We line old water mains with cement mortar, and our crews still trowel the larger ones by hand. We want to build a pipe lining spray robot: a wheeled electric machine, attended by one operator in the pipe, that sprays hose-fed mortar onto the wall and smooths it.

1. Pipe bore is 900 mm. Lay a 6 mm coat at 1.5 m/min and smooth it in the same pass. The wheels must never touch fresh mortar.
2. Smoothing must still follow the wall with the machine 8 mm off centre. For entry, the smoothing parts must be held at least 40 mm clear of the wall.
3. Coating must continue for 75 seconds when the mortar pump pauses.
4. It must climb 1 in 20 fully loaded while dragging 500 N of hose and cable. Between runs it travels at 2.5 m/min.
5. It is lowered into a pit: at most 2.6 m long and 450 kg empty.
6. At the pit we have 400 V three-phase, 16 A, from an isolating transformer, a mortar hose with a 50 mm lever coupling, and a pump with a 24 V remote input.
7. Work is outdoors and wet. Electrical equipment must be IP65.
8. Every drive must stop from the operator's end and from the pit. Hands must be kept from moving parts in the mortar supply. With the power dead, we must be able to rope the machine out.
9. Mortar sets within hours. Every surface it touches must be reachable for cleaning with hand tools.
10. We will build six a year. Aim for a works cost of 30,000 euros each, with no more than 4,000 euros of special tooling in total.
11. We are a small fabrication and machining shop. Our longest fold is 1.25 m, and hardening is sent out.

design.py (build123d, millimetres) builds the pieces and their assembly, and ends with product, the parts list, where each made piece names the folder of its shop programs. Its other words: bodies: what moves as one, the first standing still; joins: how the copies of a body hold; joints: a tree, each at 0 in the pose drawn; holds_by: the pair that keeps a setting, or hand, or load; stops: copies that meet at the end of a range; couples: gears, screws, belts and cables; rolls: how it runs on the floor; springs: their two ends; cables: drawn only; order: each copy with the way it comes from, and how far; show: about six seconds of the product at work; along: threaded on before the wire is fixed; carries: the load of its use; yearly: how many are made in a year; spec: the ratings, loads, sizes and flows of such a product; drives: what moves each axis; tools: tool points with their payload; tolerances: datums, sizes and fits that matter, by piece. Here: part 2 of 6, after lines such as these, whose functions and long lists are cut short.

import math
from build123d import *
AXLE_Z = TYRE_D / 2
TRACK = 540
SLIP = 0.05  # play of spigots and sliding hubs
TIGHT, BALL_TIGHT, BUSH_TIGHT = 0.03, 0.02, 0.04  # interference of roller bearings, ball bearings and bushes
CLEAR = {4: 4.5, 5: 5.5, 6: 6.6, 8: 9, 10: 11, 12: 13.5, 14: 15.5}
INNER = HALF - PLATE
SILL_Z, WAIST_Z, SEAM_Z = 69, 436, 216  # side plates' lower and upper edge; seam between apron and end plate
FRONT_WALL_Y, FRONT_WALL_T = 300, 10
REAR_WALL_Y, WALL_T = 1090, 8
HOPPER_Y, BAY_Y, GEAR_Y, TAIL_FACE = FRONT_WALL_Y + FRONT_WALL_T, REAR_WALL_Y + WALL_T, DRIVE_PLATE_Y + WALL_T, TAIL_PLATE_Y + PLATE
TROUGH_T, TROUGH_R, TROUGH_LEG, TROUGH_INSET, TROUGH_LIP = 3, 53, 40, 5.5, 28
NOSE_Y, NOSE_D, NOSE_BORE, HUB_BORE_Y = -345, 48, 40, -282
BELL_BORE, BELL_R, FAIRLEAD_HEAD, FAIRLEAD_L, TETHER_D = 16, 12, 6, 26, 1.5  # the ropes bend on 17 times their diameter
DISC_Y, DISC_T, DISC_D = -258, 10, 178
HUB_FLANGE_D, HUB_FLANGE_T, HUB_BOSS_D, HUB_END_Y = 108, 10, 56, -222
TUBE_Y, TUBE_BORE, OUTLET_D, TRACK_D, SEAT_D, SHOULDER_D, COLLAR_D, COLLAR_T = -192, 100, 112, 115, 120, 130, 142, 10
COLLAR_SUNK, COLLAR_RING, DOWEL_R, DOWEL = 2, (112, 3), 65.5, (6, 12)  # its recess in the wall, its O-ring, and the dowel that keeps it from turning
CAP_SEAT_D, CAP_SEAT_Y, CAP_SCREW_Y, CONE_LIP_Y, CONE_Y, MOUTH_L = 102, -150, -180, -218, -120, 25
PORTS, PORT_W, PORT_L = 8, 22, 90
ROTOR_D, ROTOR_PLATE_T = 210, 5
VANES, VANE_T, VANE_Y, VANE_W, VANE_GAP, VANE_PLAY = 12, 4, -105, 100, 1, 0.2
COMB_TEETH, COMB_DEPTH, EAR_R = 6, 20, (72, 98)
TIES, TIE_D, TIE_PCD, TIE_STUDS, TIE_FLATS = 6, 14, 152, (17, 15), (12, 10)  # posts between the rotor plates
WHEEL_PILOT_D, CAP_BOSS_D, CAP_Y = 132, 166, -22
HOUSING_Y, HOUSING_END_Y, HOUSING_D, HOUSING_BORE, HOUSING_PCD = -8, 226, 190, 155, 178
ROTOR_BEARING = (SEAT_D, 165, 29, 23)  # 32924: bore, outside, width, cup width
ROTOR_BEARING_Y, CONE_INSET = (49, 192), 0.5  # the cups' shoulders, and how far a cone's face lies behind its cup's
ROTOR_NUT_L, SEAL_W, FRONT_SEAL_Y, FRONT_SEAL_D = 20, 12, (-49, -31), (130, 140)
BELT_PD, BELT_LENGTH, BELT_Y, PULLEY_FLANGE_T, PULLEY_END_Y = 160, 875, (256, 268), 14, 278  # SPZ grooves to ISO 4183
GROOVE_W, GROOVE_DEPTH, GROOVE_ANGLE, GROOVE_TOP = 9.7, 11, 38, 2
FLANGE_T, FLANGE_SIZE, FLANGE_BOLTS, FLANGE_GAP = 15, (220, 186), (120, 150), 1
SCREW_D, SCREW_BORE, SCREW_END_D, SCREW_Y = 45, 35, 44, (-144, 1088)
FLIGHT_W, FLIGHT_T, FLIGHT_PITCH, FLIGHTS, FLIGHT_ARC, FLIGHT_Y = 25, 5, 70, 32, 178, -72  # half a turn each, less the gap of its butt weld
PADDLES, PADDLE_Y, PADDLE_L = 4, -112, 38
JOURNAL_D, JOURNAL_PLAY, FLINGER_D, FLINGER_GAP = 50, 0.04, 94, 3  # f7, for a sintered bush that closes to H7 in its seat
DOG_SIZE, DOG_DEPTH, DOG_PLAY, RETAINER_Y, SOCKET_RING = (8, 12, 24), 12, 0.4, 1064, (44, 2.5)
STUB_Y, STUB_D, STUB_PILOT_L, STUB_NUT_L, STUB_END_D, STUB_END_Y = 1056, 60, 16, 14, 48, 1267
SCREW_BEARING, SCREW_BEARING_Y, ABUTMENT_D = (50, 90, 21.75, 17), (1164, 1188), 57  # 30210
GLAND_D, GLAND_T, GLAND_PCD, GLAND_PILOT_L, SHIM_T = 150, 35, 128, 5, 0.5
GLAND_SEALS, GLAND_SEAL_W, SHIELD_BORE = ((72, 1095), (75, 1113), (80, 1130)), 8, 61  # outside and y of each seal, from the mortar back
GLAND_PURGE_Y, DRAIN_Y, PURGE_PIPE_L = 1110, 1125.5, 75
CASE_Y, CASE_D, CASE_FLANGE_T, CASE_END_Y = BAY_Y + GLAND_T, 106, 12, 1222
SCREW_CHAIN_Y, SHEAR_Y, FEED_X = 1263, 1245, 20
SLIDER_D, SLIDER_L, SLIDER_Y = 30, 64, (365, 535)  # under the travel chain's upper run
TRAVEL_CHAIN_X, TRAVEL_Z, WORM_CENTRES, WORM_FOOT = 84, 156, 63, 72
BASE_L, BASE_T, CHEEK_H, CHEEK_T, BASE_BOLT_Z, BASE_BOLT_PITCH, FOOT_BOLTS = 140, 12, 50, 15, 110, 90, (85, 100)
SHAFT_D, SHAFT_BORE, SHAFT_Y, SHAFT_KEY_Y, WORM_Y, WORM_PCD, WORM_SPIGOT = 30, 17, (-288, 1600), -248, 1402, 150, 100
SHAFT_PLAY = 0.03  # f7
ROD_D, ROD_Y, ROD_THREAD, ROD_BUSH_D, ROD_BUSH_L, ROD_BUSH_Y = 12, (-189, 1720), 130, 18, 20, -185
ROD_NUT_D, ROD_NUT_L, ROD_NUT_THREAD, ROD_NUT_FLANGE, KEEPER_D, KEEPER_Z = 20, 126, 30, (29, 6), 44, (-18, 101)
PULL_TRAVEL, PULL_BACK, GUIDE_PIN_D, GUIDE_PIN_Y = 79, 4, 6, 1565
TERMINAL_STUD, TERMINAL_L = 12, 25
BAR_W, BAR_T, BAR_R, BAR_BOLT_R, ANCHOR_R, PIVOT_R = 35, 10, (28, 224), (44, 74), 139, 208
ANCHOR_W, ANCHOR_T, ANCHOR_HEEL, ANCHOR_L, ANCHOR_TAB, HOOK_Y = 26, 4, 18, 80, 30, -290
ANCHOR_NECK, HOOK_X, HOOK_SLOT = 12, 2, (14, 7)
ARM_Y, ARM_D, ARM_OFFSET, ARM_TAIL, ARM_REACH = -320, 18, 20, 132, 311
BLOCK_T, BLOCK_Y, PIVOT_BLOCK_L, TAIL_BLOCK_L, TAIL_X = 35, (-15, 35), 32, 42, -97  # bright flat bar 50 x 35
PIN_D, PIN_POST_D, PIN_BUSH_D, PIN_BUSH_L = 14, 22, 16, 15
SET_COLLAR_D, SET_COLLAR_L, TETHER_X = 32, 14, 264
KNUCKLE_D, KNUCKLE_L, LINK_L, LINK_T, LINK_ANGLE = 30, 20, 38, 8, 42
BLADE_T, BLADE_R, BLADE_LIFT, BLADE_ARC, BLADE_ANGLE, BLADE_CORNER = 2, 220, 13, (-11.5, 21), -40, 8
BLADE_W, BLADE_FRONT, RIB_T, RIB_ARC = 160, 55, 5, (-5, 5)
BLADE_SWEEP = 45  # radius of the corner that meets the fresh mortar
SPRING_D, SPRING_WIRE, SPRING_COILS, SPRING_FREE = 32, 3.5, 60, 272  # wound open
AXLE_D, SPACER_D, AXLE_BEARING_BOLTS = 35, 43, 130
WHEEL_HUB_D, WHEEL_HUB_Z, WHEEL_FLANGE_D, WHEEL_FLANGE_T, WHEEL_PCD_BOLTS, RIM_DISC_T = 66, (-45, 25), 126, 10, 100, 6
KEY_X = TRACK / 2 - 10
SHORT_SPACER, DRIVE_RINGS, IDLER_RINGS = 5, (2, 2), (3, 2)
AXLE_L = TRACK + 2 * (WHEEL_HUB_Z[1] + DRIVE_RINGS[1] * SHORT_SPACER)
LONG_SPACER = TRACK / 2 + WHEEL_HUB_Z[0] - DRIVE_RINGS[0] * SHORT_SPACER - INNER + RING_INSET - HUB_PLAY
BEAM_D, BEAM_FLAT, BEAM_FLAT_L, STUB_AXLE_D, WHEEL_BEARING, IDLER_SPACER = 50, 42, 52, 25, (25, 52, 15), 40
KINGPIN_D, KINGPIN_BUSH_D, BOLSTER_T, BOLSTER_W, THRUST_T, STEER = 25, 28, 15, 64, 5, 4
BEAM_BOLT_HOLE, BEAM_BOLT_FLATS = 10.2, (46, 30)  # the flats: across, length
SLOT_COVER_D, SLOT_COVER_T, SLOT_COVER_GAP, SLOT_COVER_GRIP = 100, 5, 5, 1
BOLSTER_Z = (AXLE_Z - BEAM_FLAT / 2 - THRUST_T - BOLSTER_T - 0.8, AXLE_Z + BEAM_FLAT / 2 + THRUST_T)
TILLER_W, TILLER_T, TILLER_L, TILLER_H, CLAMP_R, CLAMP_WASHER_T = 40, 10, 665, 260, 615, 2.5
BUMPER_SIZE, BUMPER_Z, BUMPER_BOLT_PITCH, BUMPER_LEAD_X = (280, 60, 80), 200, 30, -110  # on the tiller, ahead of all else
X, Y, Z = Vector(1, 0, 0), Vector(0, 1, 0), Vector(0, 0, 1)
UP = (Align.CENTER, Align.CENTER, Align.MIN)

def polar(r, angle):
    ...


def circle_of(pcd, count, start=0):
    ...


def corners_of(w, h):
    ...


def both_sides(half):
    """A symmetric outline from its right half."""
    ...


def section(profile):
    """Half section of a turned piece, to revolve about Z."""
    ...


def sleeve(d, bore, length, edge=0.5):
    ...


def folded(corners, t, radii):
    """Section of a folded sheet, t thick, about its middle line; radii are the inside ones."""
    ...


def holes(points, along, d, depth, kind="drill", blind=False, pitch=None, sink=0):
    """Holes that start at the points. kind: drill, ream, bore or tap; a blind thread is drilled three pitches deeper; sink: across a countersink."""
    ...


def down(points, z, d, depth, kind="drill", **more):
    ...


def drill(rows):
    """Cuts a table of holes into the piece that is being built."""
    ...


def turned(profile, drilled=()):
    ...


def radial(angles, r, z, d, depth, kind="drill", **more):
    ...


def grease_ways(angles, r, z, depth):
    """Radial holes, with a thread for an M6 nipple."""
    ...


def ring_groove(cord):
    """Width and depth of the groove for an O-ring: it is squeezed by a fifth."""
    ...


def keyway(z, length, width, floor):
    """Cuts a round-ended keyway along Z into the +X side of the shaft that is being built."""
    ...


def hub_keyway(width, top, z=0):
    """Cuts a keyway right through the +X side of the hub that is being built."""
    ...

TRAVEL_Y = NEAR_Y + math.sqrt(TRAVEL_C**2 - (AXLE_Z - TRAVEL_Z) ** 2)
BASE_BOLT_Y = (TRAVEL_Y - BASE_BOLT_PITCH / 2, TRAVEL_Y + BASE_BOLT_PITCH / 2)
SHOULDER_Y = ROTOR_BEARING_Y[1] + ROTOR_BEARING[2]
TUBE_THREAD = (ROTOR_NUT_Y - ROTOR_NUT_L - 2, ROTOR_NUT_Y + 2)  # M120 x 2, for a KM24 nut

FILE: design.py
CONE_SEAT_D = SEAT_D - 0.02  # g6, as on a wheel's spindle: the cones stand still under the belts' pull, so they slide on
SEAT_RELIEF = [(CONE_SEAT_D, ROTOR_BEARING_Y[0] + 8), (SEAT_D - 1, ROTOR_BEARING_Y[0] + 11), (SEAT_D - 1, ROTOR_BEARING_Y[1] - 5), (CONE_SEAT_D, ROTOR_BEARING_Y[1] - 2)]
RAMP_Y = (VANE_Y + PORT_L / 2 + 1, VANE_Y + VANE_W / 2)  # the seals pass clear of the ports, and climb to their track here
COLLAR_Y = (FRONT_WALL_Y + COLLAR_SUNK - COLLAR_T, FRONT_WALL_Y + COLLAR_SUNK)
FEED_TUBE = [(CAP_SEAT_D, TUBE_Y, 1), (OUTLET_D, TUBE_Y, 1.5), (OUTLET_D, RAMP_Y[0]), (TRACK_D, RAMP_Y[1]), (TRACK_D, TUBE_THREAD[0]), (SEAT_D, TUBE_THREAD[0], 1.5), (SEAT_D, TUBE_THREAD[1]),
             (CONE_SEAT_D, TUBE_THREAD[1] + 1), *SEAT_RELIEF, (CONE_SEAT_D, SHOULDER_Y), (SHOULDER_D, SHOULDER_Y, 1.5), (SHOULDER_D, COLLAR_Y[0]), (COLLAR_D, COLLAR_Y[0], 0.5), (COLLAR_D, COLLAR_Y[1], 0.5),
             (2 * TROUGH_R, COLLAR_Y[1]), (TUBE_BORE, COLLAR_Y[1] - MOUTH_L), (TUBE_BORE, CAP_SEAT_Y + 1), (CAP_SEAT_D, CAP_SEAT_Y + 1)]
CAP_SCREW_ANGLES, SUNK_HEAD_D = (0, 90, 180, 270), 13.44  # ISO 10642 M6: the outer rotor plate slides over their heads to free the vanes


FEED_TUBE_HOLES = (radial(CAP_SCREW_ANGLES, OUTLET_D / 2, CAP_SCREW_Y, CLEAR[6], (OUTLET_D - CAP_SEAT_D) / 2, sink=SUNK_HEAD_D)
                   + down([(0, DOWEL_R)], COLLAR_Y[1], DOWEL[0] + 0.2, DOWEL[1] / 2, blind=True))


def make_feed_tube():
    """Fixed. A cone leads the mortar in from the trough, and ports let it out into the vanes. Ports and seal track are hardened."""
    with BuildPart() as tube:
        revolve(section(FEED_TUBE), Axis.Z)
        for k in range(PORTS):
            with BuildSketch(Plane(Z * VANE_Y, x_dir=Z, z_dir=polar(1, 360 * k / PORTS)).offset(TUBE_BORE / 2 - 5)):
                SlotOverall(PORT_L, PORT_W)
            extrude(amount=20, mode=Mode.SUBTRACT)
        drill(FEED_TUBE_HOLES)
    return tube.part


FLANGE_Y = FRONT_WALL_Y - FLANGE_GAP - FLANGE_T
TUBE_FLANGE_HOLES = down([(0, 0)], FLANGE_T, COLLAR_D + 1, COLLAR_T - COLLAR_SUNK - FLANGE_GAP, "bore", blind=True) + down(corners_of(*FLANGE_BOLTS), FLANGE_T, CLEAR[10], FLANGE_T)


def make_tube_flange():
    """Stands clear of the wall, so that its bolts, at 20 N m, press the feed tube's collar into its recess with 40 kN."""
    with BuildPart() as flange:
        with BuildSketch():
            RectangleRounded(*FLANGE_SIZE, 18)
            Circle(SHOULDER_D / 2 + 1, mode=Mode.SUBTRACT)
        extrude(amount=FLANGE_T)
        drill(TUBE_FLANGE_HOLES)
    return flange.part


# Bore, outside and width of what the deflector holds, from the mortar side on: two pressure seals with grease between them, the screw's bush, and the trowel shaft's bush and seal
JOURNAL_GROUND, SHAFT_GROUND = JOURNAL_D - JOURNAL_PLAY, SHAFT_D - SHAFT_PLAY
HEAD_SEALS, SCREW_BUSH, HEAD_BUSH, SHAFT_SEAL = ((JOURNAL_GROUND, 80, 8), (JOURNAL_GROUND, 62, 7)), (JOURNAL_D, 60, 20), (SHAFT_D, 38, 20), (SHAFT_GROUND, 47, 7)
CHAMBER_Y, CHAMBER_D, PURGE_ANGLE, PURGE_R, PURGE_Y = (CAP_SEAT_Y - HEAD_SEALS[0][2], CAP_SEAT_Y - HEAD_SEALS[0][2] - 3), 76, -45, 35.5, -205
SCREW_BUSH_Y, HEAD_BUSH_Y = CHAMBER_Y[1] - HEAD_SEALS[1][2] - SCREW_BUSH[2], CONE_LIP_Y + SHAFT_SEAL[2]
DEFLECTOR = [(SHAFT_SEAL[1], CONE_LIP_Y, 0.5), (OUTLET_D, CONE_LIP_Y, 1.5), (OUTLET_D, TUBE_Y, 0.5), (CAP_SEAT_D - SLIP, TUBE_Y), (CAP_SEAT_D - SLIP, CAP_SEAT_Y, 1),
             (HEAD_SEALS[0][1], CAP_SEAT_Y, 0.5), (HEAD_SEALS[0][1], CHAMBER_Y[0]), (CHAMBER_D, CHAMBER_Y[0]), (CHAMBER_D, CHAMBER_Y[1]), (HEAD_SEALS[1][1], CHAMBER_Y[1], 0.5),
             (HEAD_SEALS[1][1], SCREW_BUSH_Y + SCREW_BUSH[2]), (SCREW_BUSH[1], SCREW_BUSH_Y + SCREW_BUSH[2], 0.3), (SCREW_BUSH[1], SCREW_BUSH_Y), (SHAFT_D + 2, SCREW_BUSH_Y),
             (SHAFT_D + 2, HEAD_BUSH_Y + HEAD_BUSH[2]), (HEAD_BUSH[1], HEAD_BUSH_Y + HEAD_BUSH[2]), (HEAD_BUSH[1], HEAD_BUSH_Y, 0.5), (SHAFT_SEAL[1], HEAD_BUSH_Y)]
DEFLECTOR_HOLES = (radial(CAP_SCREW_ANGLES, (CAP_SEAT_D - SLIP) / 2, CAP_SCREW_Y, 6, 14, "tap", blind=True) + grease_ways([PURGE_ANGLE], OUTLET_D / 2, PURGE_Y, OUTLET_D / 2 - PURGE_R + 3)
                   + holes([polar(PURGE_R, PURGE_ANGLE) + Z * CHAMBER_Y[1]], -Z, 4, CHAMBER_Y[1] - PURGE_Y + 3, blind=True))


def make_deflector_cone():
    """Closes the feed tube, and carries the head ends of the screw and the trowel shaft. It slides off both, and the screw then draws out."""
    return turned(DEFLECTOR, DEFLECTOR_HOLES)


CONE_SPACER_Y = ROTOR_BEARING_Y[0] - CONE_INSET
CONE_SPACER = sleeve(SEAT_D + 8, SEAT_D + 0.4, ROTOR_BEARING_Y[1] + CONE_INSET - CONE_SPACER_Y)


def make_cone_spacer():
    """Faced to suit the bearings, it sets their play; the lock nut clamps both cones against it."""
    return turned(CONE_SPACER)


CUP_D = ROTOR_BEARING[1] - TIGHT
HOUSING_SCREWS = circle_of(HOUSING_PCD, 6, 30)
ROTOR_HOUSING = [(CUP_D, HOUSING_Y, 1), (HOUSING_D, HOUSING_Y, 1), (HOUSING_D, HOUSING_END_Y, 1), (CUP_D, HOUSING_END_Y, 1), (CUP_D, ROTOR_BEARING_Y[1]), (HOUSING_BORE, ROTOR_BEARING_Y[1]),
                 (HOUSING_BORE, ROTOR_BEARING_Y[0]), (CUP_D, ROTOR_BEARING_Y[0])]
NIPPLE_ANGLES, HOUSING_NIPPLE_Y, CAP_NIPPLE_Y = (0, 180), sum(ROTOR_BEARING_Y) / 2, (sum(FRONT_SEAL_Y) + SEAL_W) / 2  # in pairs, for balance
ROTOR_HOUSING_HOLES = (down(HOUSING_SCREWS, HOUSING_END_Y, 6, 16, "tap", blind=True) + holes([(x, y, HOUSING_Y) for x, y in HOUSING_SCREWS], Z, 6, 16, "tap", blind=True)
                       + grease_ways(NIPPLE_ANGLES, HOUSING_D / 2, HOUSING_NIPPLE_Y, (HOUSING_D - HOUSING_BORE) / 2 + 1))


def make_rotor_housing():
    return turned(ROTOR_HOUSING, ROTOR_HOUSING_HOLES)


TIE_L = VANE_W + VANE_PLAY
INNER_PLATE_Y, OUTER_PLATE_Y = VANE_Y + VANE_W / 2, VANE_Y + VANE_W / 2 - TIE_L - ROTOR_PLATE_T
WHEEL_SEAT_Y = INNER_PLATE_Y + ROTOR_PLATE_T
TIE_PLACES = circle_of(TIE_PCD, TIES, 180 / VANES)
ROTOR_CAP = [(TRACK_D + 2, INNER_PLATE_Y + 0.2, 0.5), (WHEEL_PILOT_D - SLIP, INNER_PLATE_Y + 0.2, 1), (WHEEL_PILOT_D - SLIP, WHEEL_SEAT_Y), (CAP_BOSS_D, WHEEL_SEAT_Y, 0.5), (CAP_BOSS_D, CAP_Y), (HOUSING_D, CAP_Y, 1),
             (HOUSING_D, HOUSING_Y, 1), (CUP_D - SLIP, HOUSING_Y), (CUP_D - SLIP, HOUSING_Y + 5, 1), (FRONT_SEAL_D[1], HOUSING_Y + 5, 1), (FRONT_SEAL_D[1], FRONT_SEAL_Y[1]), (FRONT_SEAL_D[0], FRONT_SEAL_Y[1], 0.5),
             (FRONT_SEAL_D[0], FRONT_SEAL_Y[0]), (TRACK_D + 2, FRONT_SEAL_Y[0])]
CAP_POST_HOLES = holes([(x, y, WHEEL_SEAT_Y) for x, y in TIE_PLACES], Z, 8, 14, "tap", blind=True)
ROTOR_CAP_HOLES = (holes([(x, y, CAP_Y) for x, y in HOUSING_SCREWS], Z, CLEAR[6], HOUSING_Y - CAP_Y) + CAP_POST_HOLES
                   + grease_ways(NIPPLE_ANGLES, CAP_BOSS_D / 2, CAP_NIPPLE_Y, (CAP_BOSS_D - FRONT_SEAL_D[0]) / 2 + 1))


def make_rotor_cap():
    """Centres the vane wheel, and holds two seals with their lips toward the mortar. Grease pumped in between them after each run purges the gap."""
    return turned(ROTOR_CAP, ROTOR_CAP_HOLES)


PULLEY_D = BELT_PD + 2 * GROOVE_TOP
GROOVE_FLOOR_W = GROOVE_W - 2 * GROOVE_DEPTH * math.tan(math.radians(GROOVE_ANGLE / 2))
GROOVES = [row for y in BELT_Y for row in ((PULLEY_D, y - GROOVE_W / 2), (PULLEY_D - 2 * GROOVE_DEPTH, y - GROOVE_FLOOR_W / 2), (PULLEY_D - 2 * GROOVE_DEPTH, y + GROOVE_FLOOR_W / 2), (PULLEY_D, y + GROOVE_W / 2))]
PULLEY_SEAL_D, PULLEY_FACE_Y = 160, HOUSING_END_Y + PULLEY_FLANGE_T
ROTOR_PULLEY = [(PULLEY_SEAL_D, HOUSING_END_Y - 4, 0.5), (CUP_D - SLIP, HOUSING_END_Y - 4, 0.5), (CUP_D - SLIP, HOUSING_END_Y), (HOUSING_D, HOUSING_END_Y, 1), (HOUSING_D, PULLEY_FACE_Y, 1), (PULLEY_D, PULLEY_FACE_Y),
                *GROOVES, (PULLEY_D, PULLEY_END_Y, 1), (SHOULDER_D + 2, PULLEY_END_Y, 0.5), (SHOULDER_D + 2, HOUSING_END_Y + SEAL_W), (PULLEY_SEAL_D, HOUSING_END_Y + SEAL_W)]
ROTOR_PULLEY_HOLES = holes([(x, y, HOUSING_END_Y) for x, y in HOUSING_SCREWS], Z, CLEAR[6], PULLEY_FLANGE_T)


def make_rotor_pulley():
    """Two SPZ grooves; it also holds the rear seal."""
    return turned(ROTOR_PULLEY, ROTOR_PULLEY_HOLES)


TIE_HOLES = down(TIE_PLACES, ROTOR_PLATE_T, 8.4, ROTOR_PLATE_T)
INNER_PLATE_HOLES = down([(0, 0)], ROTOR_PLATE_T, WHEEL_PILOT_D, ROTOR_PLATE_T, "bore")


def rotor_plate(bore):
    with BuildPart() as plate:
        with BuildSketch():
            Circle(ROTOR_D / 2)
            Circle(bore / 2, mode=Mode.SUBTRACT)
            with PolarLocations(sum(EAR_R) / 2, VANES):
                Rectangle(EAR_R[1] - EAR_R[0] + 0.3, VANE_T + 0.3, mode=Mode.SUBTRACT)
        extrude(amount=ROTOR_PLATE_T)
        drill(TIE_HOLES)
    return plate.part


def make_inner_rotor_plate():
    return rotor_plate(WHEEL_PILOT_D)


def make_outer_rotor_plate():
    """With its six nuts off it slides forward, and the vanes lift out."""
    return rotor_plate(OUTLET_D + 4)


def make_vane():
    """x along the head axis, y the radius. The comb breaks the mortar up; an ear lies in a slot of each plate. Sets are matched by weight."""
    half, root, tip, ramp = VANE_W / 2, OUTLET_D / 2 + VANE_GAP, ROTOR_D / 2, RAMP_Y[1] - RAMP_Y[0]
    right = [(half - ramp, root), (half, TRACK_D / 2 + VANE_GAP), (half, EAR_R[0]), (half + ROTOR_PLATE_T - 0.2, EAR_R[0]), (half + ROTOR_PLATE_T - 0.2, EAR_R[1]), (half, EAR_R[1]), (half, tip)]
    pitch = (VANE_W - 5) / COMB_TEETH
    with BuildPart() as vane:
        with BuildSketch() as outline:
            Polygon(*both_sides(right), align=None)
            with Locations((0, tip - COMB_DEPTH / 2)):
                with GridLocations(pitch, 1, COMB_TEETH, 1):
                    Polygon((-2.5, -COMB_DEPTH / 2), (2.5, -COMB_DEPTH / 2), (5.5, COMB_DEPTH / 2), (-5.5, COMB_DEPTH / 2), align=None, mode=Mode.SUBTRACT)
            fillet(outline.vertices().filter_by_position(Axis.Y, tip - COMB_DEPTH - 0.1, tip - COMB_DEPTH + 0.1).filter_by_position(Axis.X, 1 - half, half - 1), 2)
        extrude(amount=VANE_T / 2, both=True)
    return vane.part


TIE_POST = [(0, -TIE_STUDS[0]), (8, -TIE_STUDS[0], 0.8), (8, 0), (TIE_D, 0, 0.5), (TIE_D, TIE_L, 0.5), (8, TIE_L), (8, TIE_L + TIE_STUDS[1], 0.8), (0, TIE_L + TIE_STUDS[1])]
TIE_THREADS = ((-TIE_STUDS[0], -2.5), (TIE_L + TIE_STUDS[1], TIE_L + 2.5))


def make_rotor_post():
    """Screws the inner plate to the cap, and carries the outer plate on its shoulder."""
    with BuildPart() as post:
        revolve(section(TIE_POST), Axis.Z)
        with Locations([(0, s * (TIE_FLATS[0] + TIE_D) / 2, TIE_L / 2) for s in (-1, 1)]):
            Box(TIE_D, TIE_D, TIE_FLATS[1], mode=Mode.SUBTRACT)
    return post.part


# ======================================================================== Feed screw
STUB_PILOT_Y = SCREW_Y[1] - STUB_PILOT_L
SCREW_ENDS = ((SCREW_Y[0], CONE_Y + 1), (STUB_PILOT_Y - 1, SCREW_Y[1]))
SCREW_TUBE = [(SCREW_BORE, SCREW_Y[0]), (SCREW_END_D, SCREW_Y[0], 1), (SCREW_END_D, SCREW_ENDS[0][1]), (SCREW_D, SCREW_ENDS[0][1]), (SCREW_D, SCREW_ENDS[1][0]), (SCREW_END_D, SCREW_ENDS[1][0]),
              (SCREW_END_D, SCREW_Y[1], 1), (SCREW_BORE, SCREW_Y[1])]
RETAINER_POCKET = (11, 9, 3.5)  # length, width, depth: the retainer's tip stands clear in it, as a pin, and holds the screw in when it runs in reverse
PADDLE_ANGLES, DOG_ANGLES, SHEAR_ANGLES = [360 * (k + 0.5) / PADDLES for k in range(PADDLES)], (90, 270), (70, 250)


def make_screw_tube():
    """It is straightened and its ends are ground in line once the flights are on and hardened. It plugs into the stub, where it floats."""
    with BuildPart() as tube:
        revolve(section(SCREW_TUBE), Axis.Z)
        keyway(RETAINER_Y, *RETAINER_POCKET[:2], SCREW_D / 2 - RETAINER_POCKET[2])
    return tube.part


FLIGHT_R = (SCREW_D + FLIGHT_W) / 2


def flight_height(r):
    """Half the thickness of the flight, taken along the screw."""
    return FLIGHT_T / 2 * math.hypot(1, FLIGHT_PITCH / (2 * math.pi * r))


def make_screw_flight():
    """Half a turn, right-handed, pressed from a cut ring. Flights and paddles are hardened through to 44 HRC with the welded screw."""
    root, rim = SCREW_D / 2, SCREW_D / 2 + FLIGHT_W
    with BuildPart() as flight:
        with BuildLine():
            Helix(FLIGHT_PITCH, FLIGHT_PITCH * FLIGHT_ARC / 360, FLIGHT_R)
        with BuildSketch(Plane.XZ):
            Polygon(*[(r, s * flight_height(r)) for r, s in ((root, -1), (rim, -1), (rim, 1), (root, 1))], align=None)
        sweep(is_frenet=True)
    return flight.part


def make_drive_dog():
    with BuildPart() as dog:
        Box(*DOG_SIZE, align=(Align.MIN, Align.CENTER, Align.MAX))
    return dog.part


JOURNAL_Y = (SCREW_BUSH_Y + FLINGER_GAP, CAP_SEAT_Y + FLINGER_GAP)
NOSE_SOCKET_D = SCREW_END_D - BUSH_TIGHT
SCREW_NOSE = [(SCREW_BORE, JOURNAL_Y[0], 0.5), (JOURNAL_D - 3, JOURNAL_Y[0]), (JOURNAL_GROUND, JOURNAL_Y[0] + 3), (JOURNAL_GROUND, JOURNAL_Y[1]), (FLINGER_D, JOURNAL_Y[1], 0.5), (FLINGER_D, JOURNAL_Y[1] + 4),
              (SCREW_D + 7, CONE_Y), (NOSE_SOCKET_D, CONE_Y, 0.5), (NOSE_SOCKET_D, SCREW_Y[0]), (SCREW_BORE, SCREW_Y[0])]


def make_screw_nose():
    """Hardened. Its cone turns the mortar outward and shields the seals; its journal runs in them and in the bush."""
    return turned(SCREW_NOSE)


def make_agitator_paddle():
    with BuildPart() as paddle:
        with BuildSketch():
            Polygon((0, 0), (PADDLE_L, 0), (PADDLE_L, FLIGHT_W - 1), (10, FLIGHT_W - 1), (0, 10), align=None)
        extrude(amount=FLIGHT_T / 2, both=True)
    return paddle.part


STUB_SHOULDER_Y, STUB_NUT_Y = SCREW_BEARING_Y[0] - SCREW_BEARING[2], SCREW_BEARING_Y[1] + SCREW_BEARING[2]
STUB_THREAD = (STUB_NUT_Y - 2, STUB_NUT_Y + STUB_NUT_L + 1)  # M50 x 1.5
SOCKET_GROOVE = ring_groove(SOCKET_RING[1])
SOCKET_RING_Y, STUB_SOCKET_D = STUB_PILOT_Y + STUB_PILOT_L / 2 - 1, SCREW_END_D + 2 * SLIP
STUB_GROOVE = [(d, SOCKET_RING_Y + s * SOCKET_GROOVE[0] / 2) for d, s in ((STUB_SOCKET_D, 1), (SCREW_END_D + 2 * SOCKET_GROOVE[1], 1), (SCREW_END_D + 2 * SOCKET_GROOVE[1], -1), (STUB_SOCKET_D, -1))]
STUB_TRACK_Y = (REAR_WALL_Y - 2, STUB_SHOULDER_Y - 4)
SCREW_STUB = [(SCREW_D + 1, STUB_Y, 1), (STUB_D, STUB_Y, 0.5), (STUB_D, STUB_TRACK_Y[1]), (ABUTMENT_D, STUB_SHOULDER_Y), (SCREW_BEARING[0] + TIGHT, STUB_SHOULDER_Y), (SCREW_BEARING[0] + TIGHT, STUB_THREAD[0]),
              (SCREW_BEARING[0], STUB_THREAD[0] + 1), (SCREW_BEARING[0], STUB_THREAD[1], 0.5), (STUB_END_D - SLIP, STUB_THREAD[1]), (STUB_END_D - SLIP, STUB_END_Y, 1), (SCREW_BORE, STUB_END_Y, 0.5),
              (SCREW_BORE, SCREW_Y[1]), (STUB_SOCKET_D, SCREW_Y[1]), *STUB_GROOVE, (STUB_SOCKET_D, STUB_PILOT_Y, 0.5), (SCREW_D + 1, STUB_PILOT_Y)]
SCREW_STUB_HOLES = radial(SHEAR_ANGLES, (STUB_END_D - SLIP) / 2, SHEAR_Y, 6, (STUB_END_D - SCREW_BORE) / 2, "tap") + radial([0], STUB_D / 2, RETAINER_Y, 8, (STUB_D - SCREW_D) / 2, "tap")


def make_screw_stub():
    """Stays in its bearings: socket and slots for the screw, hardened seal track, bearing seats and sprocket seat."""
    with BuildPart() as stub:
        revolve(section(SCREW_STUB), Axis.Z)
        with Locations((0, 0, STUB_Y)):
            Box(DOG_SIZE[1] + DOG_PLAY, 2 * STUB_D, DOG_DEPTH, align=UP, mode=Mode.SUBTRACT)
        drill(SCREW_STUB_HOLES)
    return stub.part


GLAND_BOLTS = circle_of(GLAND_PCD, 4, 45)
CASE_BORE = SCREW_BEARING[1] - TIGHT
PILOT_D = CASE_BORE - SLIP
GLAND_END_Y = CASE_Y + GLAND_PILOT_L
(PURGED_SEAL_D, SHIELD_Y), (GREASE_SEAL_D, GREASE_SEAL_Y), (BEARING_SEAL_D, BEARING_SEAL_Y) = GLAND_SEALS
SEAL_GLAND = [(SHIELD_BORE, REAR_WALL_Y), (PILOT_D, REAR_WALL_Y, 1), (PILOT_D, BAY_Y), (GLAND_D, BAY_Y, 1), (GLAND_D, CASE_Y, 1), (PILOT_D, CASE_Y), (PILOT_D, GLAND_END_Y, 1),
              (BEARING_SEAL_D, GLAND_END_Y, 0.5), (BEARING_SEAL_D, BEARING_SEAL_Y), (GREASE_SEAL_D, BEARING_SEAL_Y, 0.5), (GREASE_SEAL_D, GREASE_SEAL_Y), (PURGED_SEAL_D, GREASE_SEAL_Y, 0.3),
              (PURGED_SEAL_D, SHIELD_Y), (SHIELD_BORE, SHIELD_Y)]
SEAL_GLAND_HOLES = (down(GLAND_BOLTS, CASE_Y, CLEAR[8], GLAND_T) + radial((90,), GLAND_D / 2, DRAIN_Y, 8, (GLAND_D - GREASE_SEAL_D) / 2)
                    + grease_ways([0], GLAND_D / 2, GLAND_PURGE_Y, (GLAND_D - PURGED_SEAL_D) / 2 + 1))


def make_seal_gland():
    """A shield keeps the mortar off the first seal. Grease pumped in behind that seal after each run lifts its lip and purges the shield's gap.

    The second seal holds the grease in; behind it a drain shows a leak before it reaches the third, which closes the bearings.
    """
    return turned(SEAL_GLAND, SEAL_GLAND_HOLES)


def make_gland_shim():
    """Cut from 0.1 to 2 thick as the frame turns out, it sets the gap between the screw's nose and the deflector."""
    with BuildPart() as shim:
        with BuildSketch():
            Circle(GLAND_D / 2)
            Circle(SCREW_BEARING[1] / 2 + 0.25, mode=Mode.SUBTRACT)
            with Locations(GLAND_BOLTS):
                Circle(CLEAR[8] / 2, mode=Mode.SUBTRACT)
        extrude(amount=SHIM_T)
    return shim.part


SCREW_CASE = [(CASE_BORE, CASE_Y, 1), (GLAND_D, CASE_Y, 1), (GLAND_D, CASE_Y + CASE_FLANGE_T, 1), (CASE_D, CASE_Y + CASE_FLANGE_T), (CASE_D, CASE_END_Y, 1.5), (CASE_BORE, CASE_END_Y, 1),
              (CASE_BORE, SCREW_BEARING_Y[1]), (SCREW_BEARING[1] - 10, SCREW_BEARING_Y[1]), (SCREW_BEARING[1] - 10, SCREW_BEARING_Y[0]), (CASE_BORE, SCREW_BEARING_Y[0])]
SCREW_CASE_HOLES = holes([(x, y, CASE_Y) for x, y in GLAND_BOLTS], Z, CLEAR[8], CASE_FLANGE_T)


def make_screw_bearing_housing():
    return turned(SCREW_CASE, SCREW_CASE_HOLES)


# ======================================================================== Trowel shaft, carrier and arms
SHAFT_KEY = (8, 7, 40, 4)  # DIN 6885 A: width, height, length, depth in the shaft
GUIDE_SLOT = (GUIDE_PIN_Y + (PULL_BACK - PULL_TRAVEL) / 2, PULL_BACK + PULL_TRAVEL + GUIDE_PIN_D, GUIDE_PIN_D + 0.2)  # middle, length, width
SHAFT_HOLES = (holes([(0, 0, SHAFT_Y[0])], Z, ROD_BUSH_D, ROD_BUSH_Y + ROD_BUSH_L - SHAFT_Y[0] + 2, "ream", blind=True)
               + holes([(0, 0, SHAFT_Y[1])], -Z, ROD_BUSH_D, ROD_BUSH_L + 2, "ream", blind=True))
KEEPER_SCREW_ANGLES, KEEPER_SCREW_Y, DIMPLE_DEPTH = (90, 270), SHAFT_Y[1] + KEEPER_Z[0] / 2, 3
SHAFT_DIMPLES = radial(KEEPER_SCREW_ANGLES, SHAFT_D / 2, KEEPER_SCREW_Y, 6.2, DIMPLE_DEPTH, blind=True)
TROWEL_SHAFT = [(SHAFT_BORE, SHAFT_Y[0]), (SHAFT_GROUND, SHAFT_Y[0], 1), (SHAFT_GROUND, SHAFT_Y[1], 1), (SHAFT_BORE, SHAFT_Y[1])]


def make_trowel_shaft():
    """Ground tube, which slides through its reducer and the head bush. The ends of its slot stop the pull rod."""
    with BuildPart() as shaft:
        revolve(section(TROWEL_SHAFT), Axis.Z)
        for y in (SHAFT_KEY_Y, WORM_Y):
            keyway(y, SHAFT_KEY[2], SHAFT_KEY[0], SHAFT_D / 2 - SHAFT_KEY[3])
        with BuildSketch(Plane(Z * GUIDE_SLOT[0], x_dir=Z, z_dir=X)):
            SlotOverall(*GUIDE_SLOT[1:])
        extrude(amount=SHAFT_D, both=True, mode=Mode.SUBTRACT)
        drill(SHAFT_HOLES + SHAFT_DIMPLES)
    return shaft.part


PULL_ROD_HOLES = holes([(0, 0, ROD_Y[0])], Z, 6, TERMINAL_STUD + 3, "tap", blind=True) + holes([(ROD_D / 2, 0, GUIDE_PIN_Y)], -X, GUIDE_PIN_D, ROD_D)


def make_pull_rod():
    """The tethers' terminal screws into its head end; the handwheel's nut turns on its M12 end."""
    with BuildPart() as rod:
        with Locations((0, 0, ROD_Y[0])):
            Cylinder(ROD_D / 2, ROD_Y[1] - ROD_Y[0], align=UP)
        drill(PULL_ROD_HOLES)
    return rod.part


PULL_ROD_NUT = [(ROD_D, 0), (ROD_NUT_FLANGE[0], 0, 0.5), (*ROD_NUT_FLANGE, 0.5), (ROD_NUT_D - 0.03, ROD_NUT_FLANGE[1]), (ROD_NUT_D - 0.03, ROD_NUT_L, 0.5),
                (ROD_D + 1, ROD_NUT_L), (ROD_D + 1, ROD_NUT_THREAD), (ROD_D, ROD_NUT_THREAD)]


def make_pull_rod_nut():
    """Its long shank hides the rod's thread."""
    return turned(PULL_ROD_NUT)


NUT_KEEPER = [(SHAFT_D, KEEPER_Z[0], 0.5), (KEEPER_D, KEEPER_Z[0], 0.5), (KEEPER_D, 2 * ROD_NUT_FLANGE[1], 1), (SHAFT_D, 2 * ROD_NUT_FLANGE[1]), (SHAFT_D, KEEPER_Z[1], 1), (ROD_NUT_D + 0.2, KEEPER_Z[1]),
              (ROD_NUT_D + 0.2, ROD_NUT_FLANGE[1] + 0.3), (SHAFT_D, ROD_NUT_FLANGE[1] + 0.3)]
NUT_KEEPER_HOLES = radial(KEEPER_SCREW_ANGLES, KEEPER_D / 2, KEEPER_Z[0] / 2, 6, (KEEPER_D - SHAFT_D) / 2, "tap")


def make_nut_keeper():
    """Holds the nut's flange against the end of the trowel shaft, and bears its shank; its two screws enter the shaft's dimples."""
    return turned(NUT_KEEPER, NUT_KEEPER_HOLES)


HUB_FLANGE_Y = DISC_Y + DISC_T
HUB_SCREW_Y, HUB_NOSE_Y = HUB_END_Y - 8, NOSE_Y + FAIRLEAD_HEAD
CARRIER_HUB = [(NOSE_BORE, HUB_NOSE_Y, 0.8), (NOSE_D, HUB_NOSE_Y, 0.5), (NOSE_D, HUB_FLANGE_Y), (HUB_FLANGE_D, HUB_FLANGE_Y, 0.5), (HUB_FLANGE_D, HUB_FLANGE_Y + HUB_FLANGE_T, 1), (HUB_BOSS_D, HUB_FLANGE_Y + HUB_FLANGE_T),
               (HUB_BOSS_D, HUB_END_Y, 1), (SHAFT_D, HUB_END_Y, 0.5), (SHAFT_D, HUB_BORE_Y), (NOSE_BORE, HUB_BORE_Y)]
HUB_KEY_TOP = SHAFT_D / 2 + 3.3
CARRIER_HUB_HOLES = (holes([(x, y, HUB_FLANGE_Y) for x, y in circle_of(2 * BAR_BOLT_R[0], 2, 90)], Z, 10, HUB_FLANGE_T, "tap")
                     + holes([(x, y, HUB_FLANGE_Y) for x, y in circle_of(2 * BAR_BOLT_R[0], 2)], Z, CLEAR[8], HUB_FLANGE_T) + radial((270,), HUB_BOSS_D / 2, HUB_SCREW_Y, 6, (HUB_BOSS_D - SHAFT_D) / 2, "tap"))

def make_carrier_hub():
    """Keyed to the trowel shaft. The tethers run out through its hollow nose."""
    with BuildPart() as hub:
        revolve(section(CARRIER_HUB), Axis.Z)
        hub_keyway(SHAFT_KEY[0], HUB_KEY_TOP, SHAFT_KEY_Y)
        drill(CARRIER_HUB_HOLES)
    return hub.part


FAIRLEAD_SEAT_D, FAIRLEAD_END_Y = NOSE_BORE + BUSH_TIGHT, NOSE_Y + FAIRLEAD_L
BELL_CENTRE = Vector(BELL_BORE / 2 + BELL_R, NOSE_Y + BELL_R)  # radius and y
FAIRLEAD = [(BELL_BORE, NOSE_Y), (NOSE_D, NOSE_Y), (NOSE_D, HUB_NOSE_Y, 0.5), (FAIRLEAD_SEAT_D, HUB_NOSE_Y), (FAIRLEAD_SEAT_D, FAIRLEAD_END_Y, 1), (BELL_BORE, FAIRLEAD_END_Y, 1)]


def make_rope_fairlead():
    """Hardened and polished. The tethers turn out to the arms over its bell mouth."""
    with BuildPart() as fairlead:
        revolve(section(FAIRLEAD), Axis.Z)
        with BuildSketch(Plane.XZ):
            with Locations(BELL_CENTRE):
                Rectangle(2 * BELL_R + 2, BELL_R + 1, align=(Align.CENTER, Align.MAX))
                Circle(BELL_R, mode=Mode.SUBTRACT)
        revolve(axis=Axis.Z, mode=Mode.SUBTRACT)
    return fairlead.part


DISC_HOLES = (down(circle_of(2 * BAR_BOLT_R[0], 2, 90), DISC_T, CLEAR[10], DISC_T) + down(circle_of(2 * BAR_BOLT_R[1], 2, 90), DISC_T, 10, DISC_T, "tap")
              + down(circle_of(2 * BAR_BOLT_R[0], 2), DISC_T, 8, DISC_T, "tap"))


def make_hub_disc():
    with BuildPart() as disc:
        with BuildSketch():
            Circle(DISC_D / 2)
            Circle(NOSE_D / 2 + 0.2, mode=Mode.SUBTRACT)
        extrude(amount=DISC_T)
        drill(DISC_HOLES)
    return disc.part


BAR_HOLES = down([(0, PIVOT_R)], BAR_T, 10, BAR_T, "tap")


def make_carrier_bar():
    """Drawn about the head axis, along y."""
    with BuildPart() as bar:
        with BuildSketch():
            with Locations((0, sum(BAR_R) / 2)):
                RectangleRounded(BAR_W, BAR_R[1] - BAR_R[0], 2)
            with Locations([(0, r) for r in (*BAR_BOLT_R, ANCHOR_R)]):
                Circle(CLEAR[10] / 2, mode=Mode.SUBTRACT)
        extrude(amount=BAR_T)
        drill(BAR_HOLES)
    return bar.part


BAR_FACE_Y = DISC_Y - BAR_T
HOOK_H = BAR_FACE_Y - HOOK_Y


def make_anchor_bar():
    """Swung about its bolt, it sets the spring's pull. The spring hooks into its tab."""
    with BuildPart() as bar:
        extrude(Plane.YZ * folded([(-ANCHOR_HEEL, ANCHOR_T / 2), (ANCHOR_L, ANCHOR_T / 2), (ANCHOR_L, ANCHOR_TAB)], ANCHOR_T, [4]), amount=ANCHOR_W / 2, both=True)
        with Locations((ANCHOR_NECK - ANCHOR_W / 2, ANCHOR_L - 12, 0)):
            Box(ANCHOR_W, 20, 2 * HOOK_H - ANCHOR_TAB, align=Align.MIN, mode=Mode.SUBTRACT)  # room for the hook to swing
        fillet(bar.edges().filter_by(Axis.Y).group_by(Axis.X)[-1].sort_by(Axis.Z)[-2:], 5)
        with BuildSketch(Plane((HOOK_X, ANCHOR_L, HOOK_H), x_dir=X, z_dir=Y)):
            SlotOverall(*HOOK_SLOT)
        extrude(amount=ANCHOR_T, both=True, mode=Mode.SUBTRACT)
        drill(down([(0, 0)], ANCHOR_T, CLEAR[10], ANCHOR_T))
    return bar.part


POST_L = BAR_FACE_Y - ARM_Y - BLOCK_T / 2
PIN_TOP, PIN_STUD, PIN_END = POST_L + BLOCK_T + 0.4, 24, 14
PIN_RELIEF = [(10, -2.5), (8, -2.5), (8, 0), (10, 0)]
PIVOT_PIN = [(0, -PIN_STUD), (10, -PIN_STUD, 1), *PIN_RELIEF[:3], (PIN_POST_D, 0, 0.5), (PIN_POST_D, POST_L, 0.5), (PIN_D - 0.04, POST_L), (PIN_D - 0.04, PIN_TOP, 0.5), (8, PIN_TOP), (8, PIN_TOP + PIN_END, 0.8), (0, PIN_TOP + PIN_END)]


POST_FLATS = (19, 12, POST_L / 2)  # for a spanner: across, length, middle


def make_pivot_pin():
    with BuildPart() as pin:
        revolve(section(PIVOT_PIN), Axis.Z)
        with Locations([(0, s * (POST_FLATS[0] + PIN_POST_D) / 2, POST_FLATS[2]) for s in (-1, 1)]):
            Box(PIN_POST_D, PIN_POST_D, POST_FLATS[1], mode=Mode.SUBTRACT)
    return pin.part


def block_holes(length):
    return (holes([(length / 2, ARM_OFFSET, 0)], -X, ARM_D + SLIP, length, "ream") + holes([(0, ARM_OFFSET, -BLOCK_T / 2)], Z, 8, (BLOCK_T - ARM_D) / 2, "tap"))


PIVOT_BLOCK_HOLES = block_holes(PIVOT_BLOCK_L) + holes([(0, 0, -BLOCK_T / 2)], Z, PIN_BUSH_D, BLOCK_T, "ream")
TAIL_BLOCK_HOLES = block_holes(TAIL_BLOCK_L) + holes([(0, BLOCK_Y[0], 0)], Y, 6, 10, "tap", blind=True)


def arm_block(length, drilled):
    with BuildPart() as block:
        with Locations((0, sum(BLOCK_Y) / 2)):
            Box(length, BLOCK_Y[1] - BLOCK_Y[0], BLOCK_T)
        drill(drilled)
    return block.part


def make_pivot_block():
    return arm_block(PIVOT_BLOCK_L, PIVOT_BLOCK_HOLES)


def make_tail_block():
    return arm_block(TAIL_BLOCK_L, TAIL_BLOCK_HOLES)


KNUCKLE_FLAT = 12  # from its axis; the rod is welded on here
ARM_END = ARM_REACH - KNUCKLE_FLAT


def make_arm_rod():
    """Along x, from the pivot."""
    with BuildPart() as rod:
        with BuildSketch(Plane.YZ.offset(-ARM_TAIL)):
            Circle(ARM_D / 2)
        extrude(amount=ARM_TAIL + ARM_END)
    return rod.part


KNUCKLE = [(CLEAR[8], 0), (KNUCKLE_D, 0, 0.5), (KNUCKLE_D, KNUCKLE_L, 0.5), (CLEAR[8], KNUCKLE_L)]


def make_knuckle():
    with BuildPart() as knuckle:
        revolve(section(KNUCKLE), Axis.Z)
        split(bisect_by=Plane.YZ.offset(-KNUCKLE_FLAT))
    return knuckle.part


TETHER_COLLAR = sleeve(SET_COLLAR_D, ARM_D + SLIP, SET_COLLAR_L)
TETHER_COLLAR_HOLES = radial((0, 180), SET_COLLAR_D / 2, SET_COLLAR_L / 2, 6, (SET_COLLAR_D - ARM_D) / 2, "tap")


def make_tether_collar():
    return turned(TETHER_COLLAR, TETHER_COLLAR_HOLES)


def make_blade_holder():
    """Its two bolts set the blade's reach and angle."""
    big, small = KNUCKLE_D / 2 - 1, 10
    lean = math.degrees(math.acos((big - small) / LINK_L))
    with BuildPart() as link:
        with BuildSketch():
            with BuildLine():
                heel = CenterArc((0, 0), big, lean, 360 - 2 * lean)
                toe = CenterArc((LINK_L, 0), small, -lean, 2 * lean)
                Line(heel @ 1, toe @ 0)
                Line(toe @ 1, heel @ 0)
            make_face()
            with Locations((0, 0), (LINK_L, 0)):
                Circle(CLEAR[8] / 2, mode=Mode.SUBTRACT)
        extrude(amount=LINK_T)
    return link.part


BLADE_CENTRE = Vector(0, BLADE_LIFT - BLADE_R)


def on_blade(r, angle):
    return BLADE_CENTRE + polar(r, 90 - angle)


def make_blade():
    """About its bolt, with y toward the pipe wall. Its trailing edge lies along the coat, at 2 degrees to it; curved tighter than the pipe, its leading edge and its swept corner ride clear."""
    with BuildPart() as blade:
        with BuildSketch(Plane.XY.offset(BLADE_FRONT - BLADE_W)):
            with BuildLine():
                arcs = [CenterArc(BLADE_CENTRE, r, 90 - BLADE_ARC[1], BLADE_ARC[1] - BLADE_ARC[0]) for r in (BLADE_R, BLADE_R - BLADE_T)]
                for end in (0, 1):
                    Line(arcs[0] @ end, arcs[1] @ end)
            make_face()
        extrude(amount=BLADE_W, dir=Z)
        fillet(blade.edges().group_by(SortBy.LENGTH)[0].sort_by_distance(on_blade(BLADE_R, BLADE_ARC[1]) + Z * (BLADE_FRONT - BLADE_W))[1:], BLADE_CORNER)
        middle = BLADE_ARC[1] - math.degrees(BLADE_SWEEP / 2 / BLADE_R)
        with BuildSketch(Plane(on_blade(BLADE_R, middle) + Z * (BLADE_FRONT - BLADE_W + BLADE_SWEEP), x_dir=polar(1, -middle), z_dir=polar(1, 90 - middle))):
            with Locations((-BLADE_SWEEP / 2, 0)):
                Rectangle(2 * BLADE_SWEEP, 2 * BLADE_SWEEP, align=Align.MIN)
                Circle(BLADE_SWEEP, mode=Mode.SUBTRACT)
        extrude(amount=-10, mode=Mode.SUBTRACT)
    return blade.part


def make_blade_rib():
    r = BLADE_R - BLADE_T
    with BuildPart() as rib:
        with BuildSketch() as outline:
            with BuildLine():
                CenterArc(BLADE_CENTRE, r, 90 - RIB_ARC[1], RIB_ARC[1] - RIB_ARC[0])
                Polyline(on_blade(r, RIB_ARC[0]), on_blade(r - 6, RIB_ARC[0]), (-9, -11), (9, -11), on_blade(r - 6, RIB_ARC[1]), on_blade(r, RIB_ARC[1]))
            make_face()
            fillet(outline.vertices().group_by(Axis.Y)[0], 6)
            Circle(CLEAR[8] / 2, mode=Mode.SUBTRACT)
        extrude(amount=RIB_T)
    return rib.part


def make_trowel_spring():
    """Tension spring with a full hook at each end."""
    with BuildPart() as spring:
        Cylinder(SPRING_D / 2, SPRING_L, align=UP)
        Cylinder(SPRING_D / 2 - SPRING_WIRE, SPRING_L, align=UP, mode=Mode.SUBTRACT)
    return spring.part


# ======================================================================== Running gear
AXLE_KEY = (10, 8, 45, 5)  # DIN 6885 A
SPROCKET_PIN_Z = 17 - TRAVEL_CHAIN_X
AXLE_END_HOLES = [h for s in (-1, 1) for h in holes([(0, 0, s * AXLE_L / 2)], Z * -s, 12, 26, "tap", blind=True)]
AXLE_PIN_HOLES = holes([(AXLE_D / 2, 0, SPROCKET_PIN_Z)], -X, 10, AXLE_D)


def make_drive_axle():
    with BuildPart() as axle:
        Cylinder(AXLE_D / 2, AXLE_L)
        chamfer(axle.edges().filter_by(GeomType.CIRCLE), 1)
        for s in (-1, 1):
            keyway(s * KEY_X, AXLE_KEY[2], AXLE_KEY[0], AXLE_D / 2 - AXLE_KEY[3])
        drill(AXLE_END_HOLES + AXLE_PIN_HOLES)
    return axle.part


LONG_SPACER_SLEEVE, SHORT_SPACER_SLEEVE = sleeve(SPACER_D, AXLE_D + 0.3, LONG_SPACER), sleeve(SPACER_D, AXLE_D + 0.3, SHORT_SPACER)
IDLER_SLEEVE, IDLER_RING_SLEEVE = [sleeve(32, STUB_AXLE_D + 0.3, length) for length in (IDLER_SPACER, SHORT_SPACER)]


def make_long_track_spacer():
    return turned(LONG_SPACER_SLEEVE)


def make_short_track_spacer():
    return turned(SHORT_SPACER_SLEEVE)


def make_idler_spacer():
    return turned(IDLER_SLEEVE)


def make_idler_track_spacer():
    return turned(IDLER_RING_SLEEVE)


def track_rings(inside, outside):
    """Where the rings lie along a wheel's axis."""
    return [WHEEL_HUB_Z[0] - (inside - k) * SHORT_SPACER for k in range(inside)] + [WHEEL_HUB_Z[1] + k * SHORT_SPACER for k in range(outside)]


HUB_FACE = -RIM_DISC_T / 2
WHEEL_HUB_OUTSIDE = [(WHEEL_HUB_D - 0.2, WHEEL_HUB_Z[0], 1), (WHEEL_HUB_D - 0.2, HUB_FACE - WHEEL_FLANGE_T), (WHEEL_FLANGE_D, HUB_FACE - WHEEL_FLANGE_T, 1), (WHEEL_FLANGE_D, HUB_FACE, 1),
                     (WHEEL_HUB_D - 0.2, HUB_FACE), (WHEEL_HUB_D - 0.2, WHEEL_HUB_Z[1], 1)]
DRIVE_HUB = [(AXLE_D + SLIP, WHEEL_HUB_Z[0], 1), *WHEEL_HUB_OUTSIDE, (AXLE_D + SLIP, WHEEL_HUB_Z[1], 1)]
IDLER_SEATS = (WHEEL_HUB_Z[0] + WHEEL_BEARING[2], WHEEL_HUB_Z[1] - WHEEL_BEARING[2])
IDLER_BORE, IDLER_FLOAT = WHEEL_BEARING[1] - BALL_TIGHT, 0.3  # the inner bearing stands clear of its shoulder
IDLER_HUB = [(IDLER_BORE, WHEEL_HUB_Z[0], 0.5), *WHEEL_HUB_OUTSIDE, (IDLER_BORE, WHEEL_HUB_Z[1], 0.5), (IDLER_BORE, IDLER_SEATS[1]), (WHEEL_BEARING[1] - 6, IDLER_SEATS[1]),
             (WHEEL_BEARING[1] - 6, IDLER_SEATS[0] + IDLER_FLOAT), (IDLER_BORE, IDLER_SEATS[0] + IDLER_FLOAT)]
WHEEL_BOLTS = circle_of(WHEEL_PCD_BOLTS, 4, 45)
WHEEL_HUB_HOLES = down(WHEEL_BOLTS, HUB_FACE, 10, WHEEL_FLANGE_T, "tap")
AXLE_KEY_TOP = AXLE_D / 2 + 3.3


def make_drive_hub():
    with BuildPart() as hub:
        revolve(section(DRIVE_HUB), Axis.Z)
        hub_keyway(AXLE_KEY[0], AXLE_KEY_TOP)
        drill(WHEEL_HUB_HOLES)
    return hub.part


def make_idler_hub():
    return turned(IDLER_HUB, WHEEL_HUB_HOLES)


BEAM_END = TRACK / 2 + WHEEL_HUB_Z[1] + IDLER_RINGS[1] * SHORT_SPACER - 1  # short of the last ring's face, so that the end bolt clamps the bearings' inner rings
BEAM_SHOULDER = TRACK / 2 + WHEEL_HUB_Z[0] - IDLER_RINGS[0] * SHORT_SPACER
STUB_SEAT_D = STUB_AXLE_D - 0.02  # the inner rings stand still under their load, so they slide on
LEADING_AXLE = [(0, -BEAM_END), (STUB_SEAT_D, -BEAM_END, 1), (STUB_SEAT_D, -BEAM_SHOULDER), (BEAM_D, -BEAM_SHOULDER, 2), (BEAM_D, BEAM_SHOULDER, 2), (STUB_SEAT_D, BEAM_SHOULDER), (STUB_SEAT_D, BEAM_END, 1), (0, BEAM_END)]
BEAM_END_HOLES = [h for s in (-1, 1) for h in holes([(0, 0, s * BEAM_END)], Z * -s, 12, 26, "tap", blind=True)]
BEAM_KINGPIN_HOLES = holes([(0, BEAM_FLAT / 2, 0)], -Y, KINGPIN_D, BEAM_FLAT, "ream")
BEAM_BOLT_HOLES = holes([(BEAM_BOLT_FLATS[0] / 2, 0, 0)], -X, BEAM_BOLT_HOLE, BEAM_BOLT_FLATS[0])


def make_leading_axle():
    with BuildPart() as axle:
        revolve(section(LEADING_AXLE), Axis.Z)
        with Locations([(0, s * (BEAM_FLAT + BEAM_D) / 2, 0) for s in (-1, 1)]):
            Box(BEAM_D, BEAM_D, BEAM_FLAT_L, mode=Mode.SUBTRACT)  # seats of the thrust washers
        with Locations([(s * (BEAM_BOLT_FLATS[0] + BEAM_D) / 2, 0, 0) for s in (-1, 1)]):
            Box(BEAM_D, BEAM_D, BEAM_BOLT_FLATS[1], mode=Mode.SUBTRACT)  # for the head of the kingpin's bolt, whichever way round the axle goes in
        drill(BEAM_END_HOLES + BEAM_KINGPIN_HOLES + BEAM_BOLT_HOLES)
    return axle.part


def make_axle_slot_cover():
    """Stretched over the leading axle, it swings with it, and keeps fingers and mortar from the feed chain behind the side plate's slot."""
    with BuildPart() as cover:
        with BuildSketch():
            Circle(SLOT_COVER_D / 2)
            Circle((BEAM_D - SLOT_COVER_GRIP) / 2, mode=Mode.SUBTRACT)
        extrude(amount=SLOT_COVER_T)
    return cover.part


TILLER_Z = SILL_Z - CLAMP_WASHER_T - TILLER_T
KINGPIN_L = round(BOLSTER_Z[1] + BOLSTER_T + 3 - TILLER_Z)
KINGPIN = [(0, 0), (KINGPIN_D - 0.04, 0, 0.5), (KINGPIN_D - 0.04, KINGPIN_L, 1.5), (0, KINGPIN_L)]
KINGPIN_HOLES = holes([(0, -KINGPIN_D / 2, AXLE_Z - TILLER_Z)], Y, 10, KINGPIN_D, "tap")


def make_kingpin():
    return turned(KINGPIN, KINGPIN_HOLES)


GRIP_H = TILLER_H - 22
BUMPER_BOLT_Z = [BUMPER_Z + s * BUMPER_BOLT_PITCH / 2 for s in (-1, 1)]
TILLER_HOLES = down([(0, 0)], TILLER_T, KINGPIN_D, TILLER_T) + down([(0, CLAMP_R)], TILLER_T, 10, TILLER_T, "tap")


def make_tiller():
    """Runs from the kingpin under the floor, and rises at the leading end."""
    with BuildPart() as tiller:
        extrude(Plane.YZ * folded([(-TILLER_W / 2 - 4, TILLER_T / 2), (TILLER_L, TILLER_T / 2), (TILLER_L, TILLER_H)], TILLER_T, [12]), amount=TILLER_W / 2, both=True)
        fillet(tiller.edges().filter_by(Axis.Y).group_by(Axis.Z)[-1], 12)
        drill(TILLER_HOLES + holes([(0, TILLER_L + TILLER_T / 2, GRIP_H)], -Y, CLEAR[10], TILLER_T))
        drill(holes([(0, TILLER_L + TILLER_T / 2, z - TILLER_Z) for z in BUMPER_BOLT_Z], -Y, CLEAR[8], TILLER_T))
    return tiller.part


BASE_HALF = INNER - 0.25
BASE_Z = TRAVEL_Z - WORM_FOOT - BASE_T
CHEEK_HOLES = down([(y - TRAVEL_Y, BASE_BOLT_Z - BASE_Z - BASE_T) for y in BASE_BOLT_Y], CHEEK_T, 12, CHEEK_T, "tap")


def make_travel_base():
    """Slides along the side plates with the travel gear motor, to tension the chain."""
    with BuildPart() as base:
        Box(2 * BASE_HALF, BASE_L, BASE_T, align=UP)
        drill(down(corners_of(*FOOT_BOLTS), BASE_T, CLEAR[8], BASE_T))
    return base.part


def make_base_cheek():
    with BuildPart() as cheek:
        Box(BASE_L, CHEEK_H, CHEEK_T, align=(Align.CENTER, Align.MIN, Align.MIN))
        drill(CHEEK_HOLES)
    return cheek.part


CHAIN_SLIDER = [(0, 0), (SLIDER_D, 0, 0.5), (SLIDER_D, SLIDER_L, 1), (0, SLIDER_L)]
SLIDER_HOLES = holes([(0, 0, 0)], Z, 8, 23, "tap", blind=True)


def make_chain_slider():
    """One on each side of the rotor motor's terminal box holds the travel chain off it."""
    return turned(CHAIN_SLIDER, SLIDER_HOLES)


# ======================================================================== Bought parts
HEXAGON = {6: (10, 4, 5.2), 8: (13, 5.3, 6.8), 10: (16, 6.4, 8.4), 12: (18, 7.5, 10.8), 14: (21, 8.8, 12.8)}  # across flats, head, nut
WASHER = {10: (10.5, 20, 2), 12: (13, 24, 2.5), 14: (15, 28, 2.5)}


def hexagon(flats, z0, z1, mode=Mode.ADD):
    """Adds a hexagon to the piece that is being built, or sinks one into it."""
    with BuildSketch(Plane.XY.offset(z0)) as shape:
        RegularPolygon(flats / 2, 6, major_radius=False)
    extrude(shape.sketch, amount=z1 - z0, mode=mode)


def hex_bolt(d, length):
    flats, head, _ = HEXAGON[d]
    with BuildPart() as bolt:
        hexagon(flats, 0, head)
        revolve(section([(0, -1), (1.2 * flats, -1), (1.2 * flats, head - 0.08 * flats), (flats, head), (0, head)]), Axis.Z, mode=Mode.INTERSECT)
        revolve(section([(0, 0), (0, -length), (d, -length, 0.6), (d, 0)]), Axis.Z)
    return bolt.part


def cap_screw(d, length):
    head, key = {4: (7, 3), 6: (10, 5), 8: (13, 6)}[d]
    with BuildPart() as screw:
        revolve(section([(0, -length), (d, -length, 0.5), (d, 0), (head, 0), (head, d, d / 10), (0, d)]), Axis.Z)
        hexagon(key, 0.45 * d, d, Mode.SUBTRACT)
    return screw.part


def sunk_screw(d, length):
    with BuildPart() as screw:
        revolve(section([(0, -length), (d, -length, 0.6), (d, (d - SUNK_HEAD_D) / 2), (SUNK_HEAD_D, 0), (0, 0)]), Axis.Z)
        hexagon(4, -2.6, 0, Mode.SUBTRACT)
    return screw.part


def set_screw(d, length):
    with BuildPart() as screw:
        revolve(section([(0, -length), (d, -length, 0.6), (d, 0), (0, 0)]), Axis.Z)
        hexagon(d / 2, -0.4 * min(d, length), 0, Mode.SUBTRACT)
    return screw.part


def locking_nut(d):
    flats, _, high = HEXAGON[d]
    collar = max(1.8, 0.3 * d)
    with BuildPart() as body:
        hexagon(flats, 0, high)
        revolve(section([(0, high), (0.94 * flats, high), (0.8 * flats, high + collar), (0, high + collar)]), Axis.Z)
        Cylinder(d / 2, 4 * high, mode=Mode.SUBTRACT)
    return body.part


def ring(bore, outside, width):
    return turned([(bore, 0), (outside, 0), (outside, width), (bore, width)])


def thin_nut(d, flats, high):
    with BuildPart() as body:
        hexagon(flats, 0, high)
        Cylinder(d / 2, 4 * high, mode=Mode.SUBTRACT)
    return body.part


def shaft_nut(d, outside, width, slotted):
    with BuildPart() as body:
        revolve(section([(d, 0), (outside - 8 * slotted, 0, 0.5), (outside, width / 3), (outside, width, 1), (d, width)]), Axis.Z)
        with Locations((0, 0, width)):
            with PolarLocations(outside / 2 if slotted else (d + outside) / 4, 4):
                if slotted:
                    Box(10, 12, 2 * width, mode=Mode.SUBTRACT)
                else:
                    Cylinder(2, 10, mode=Mode.SUBTRACT)
    return body.part
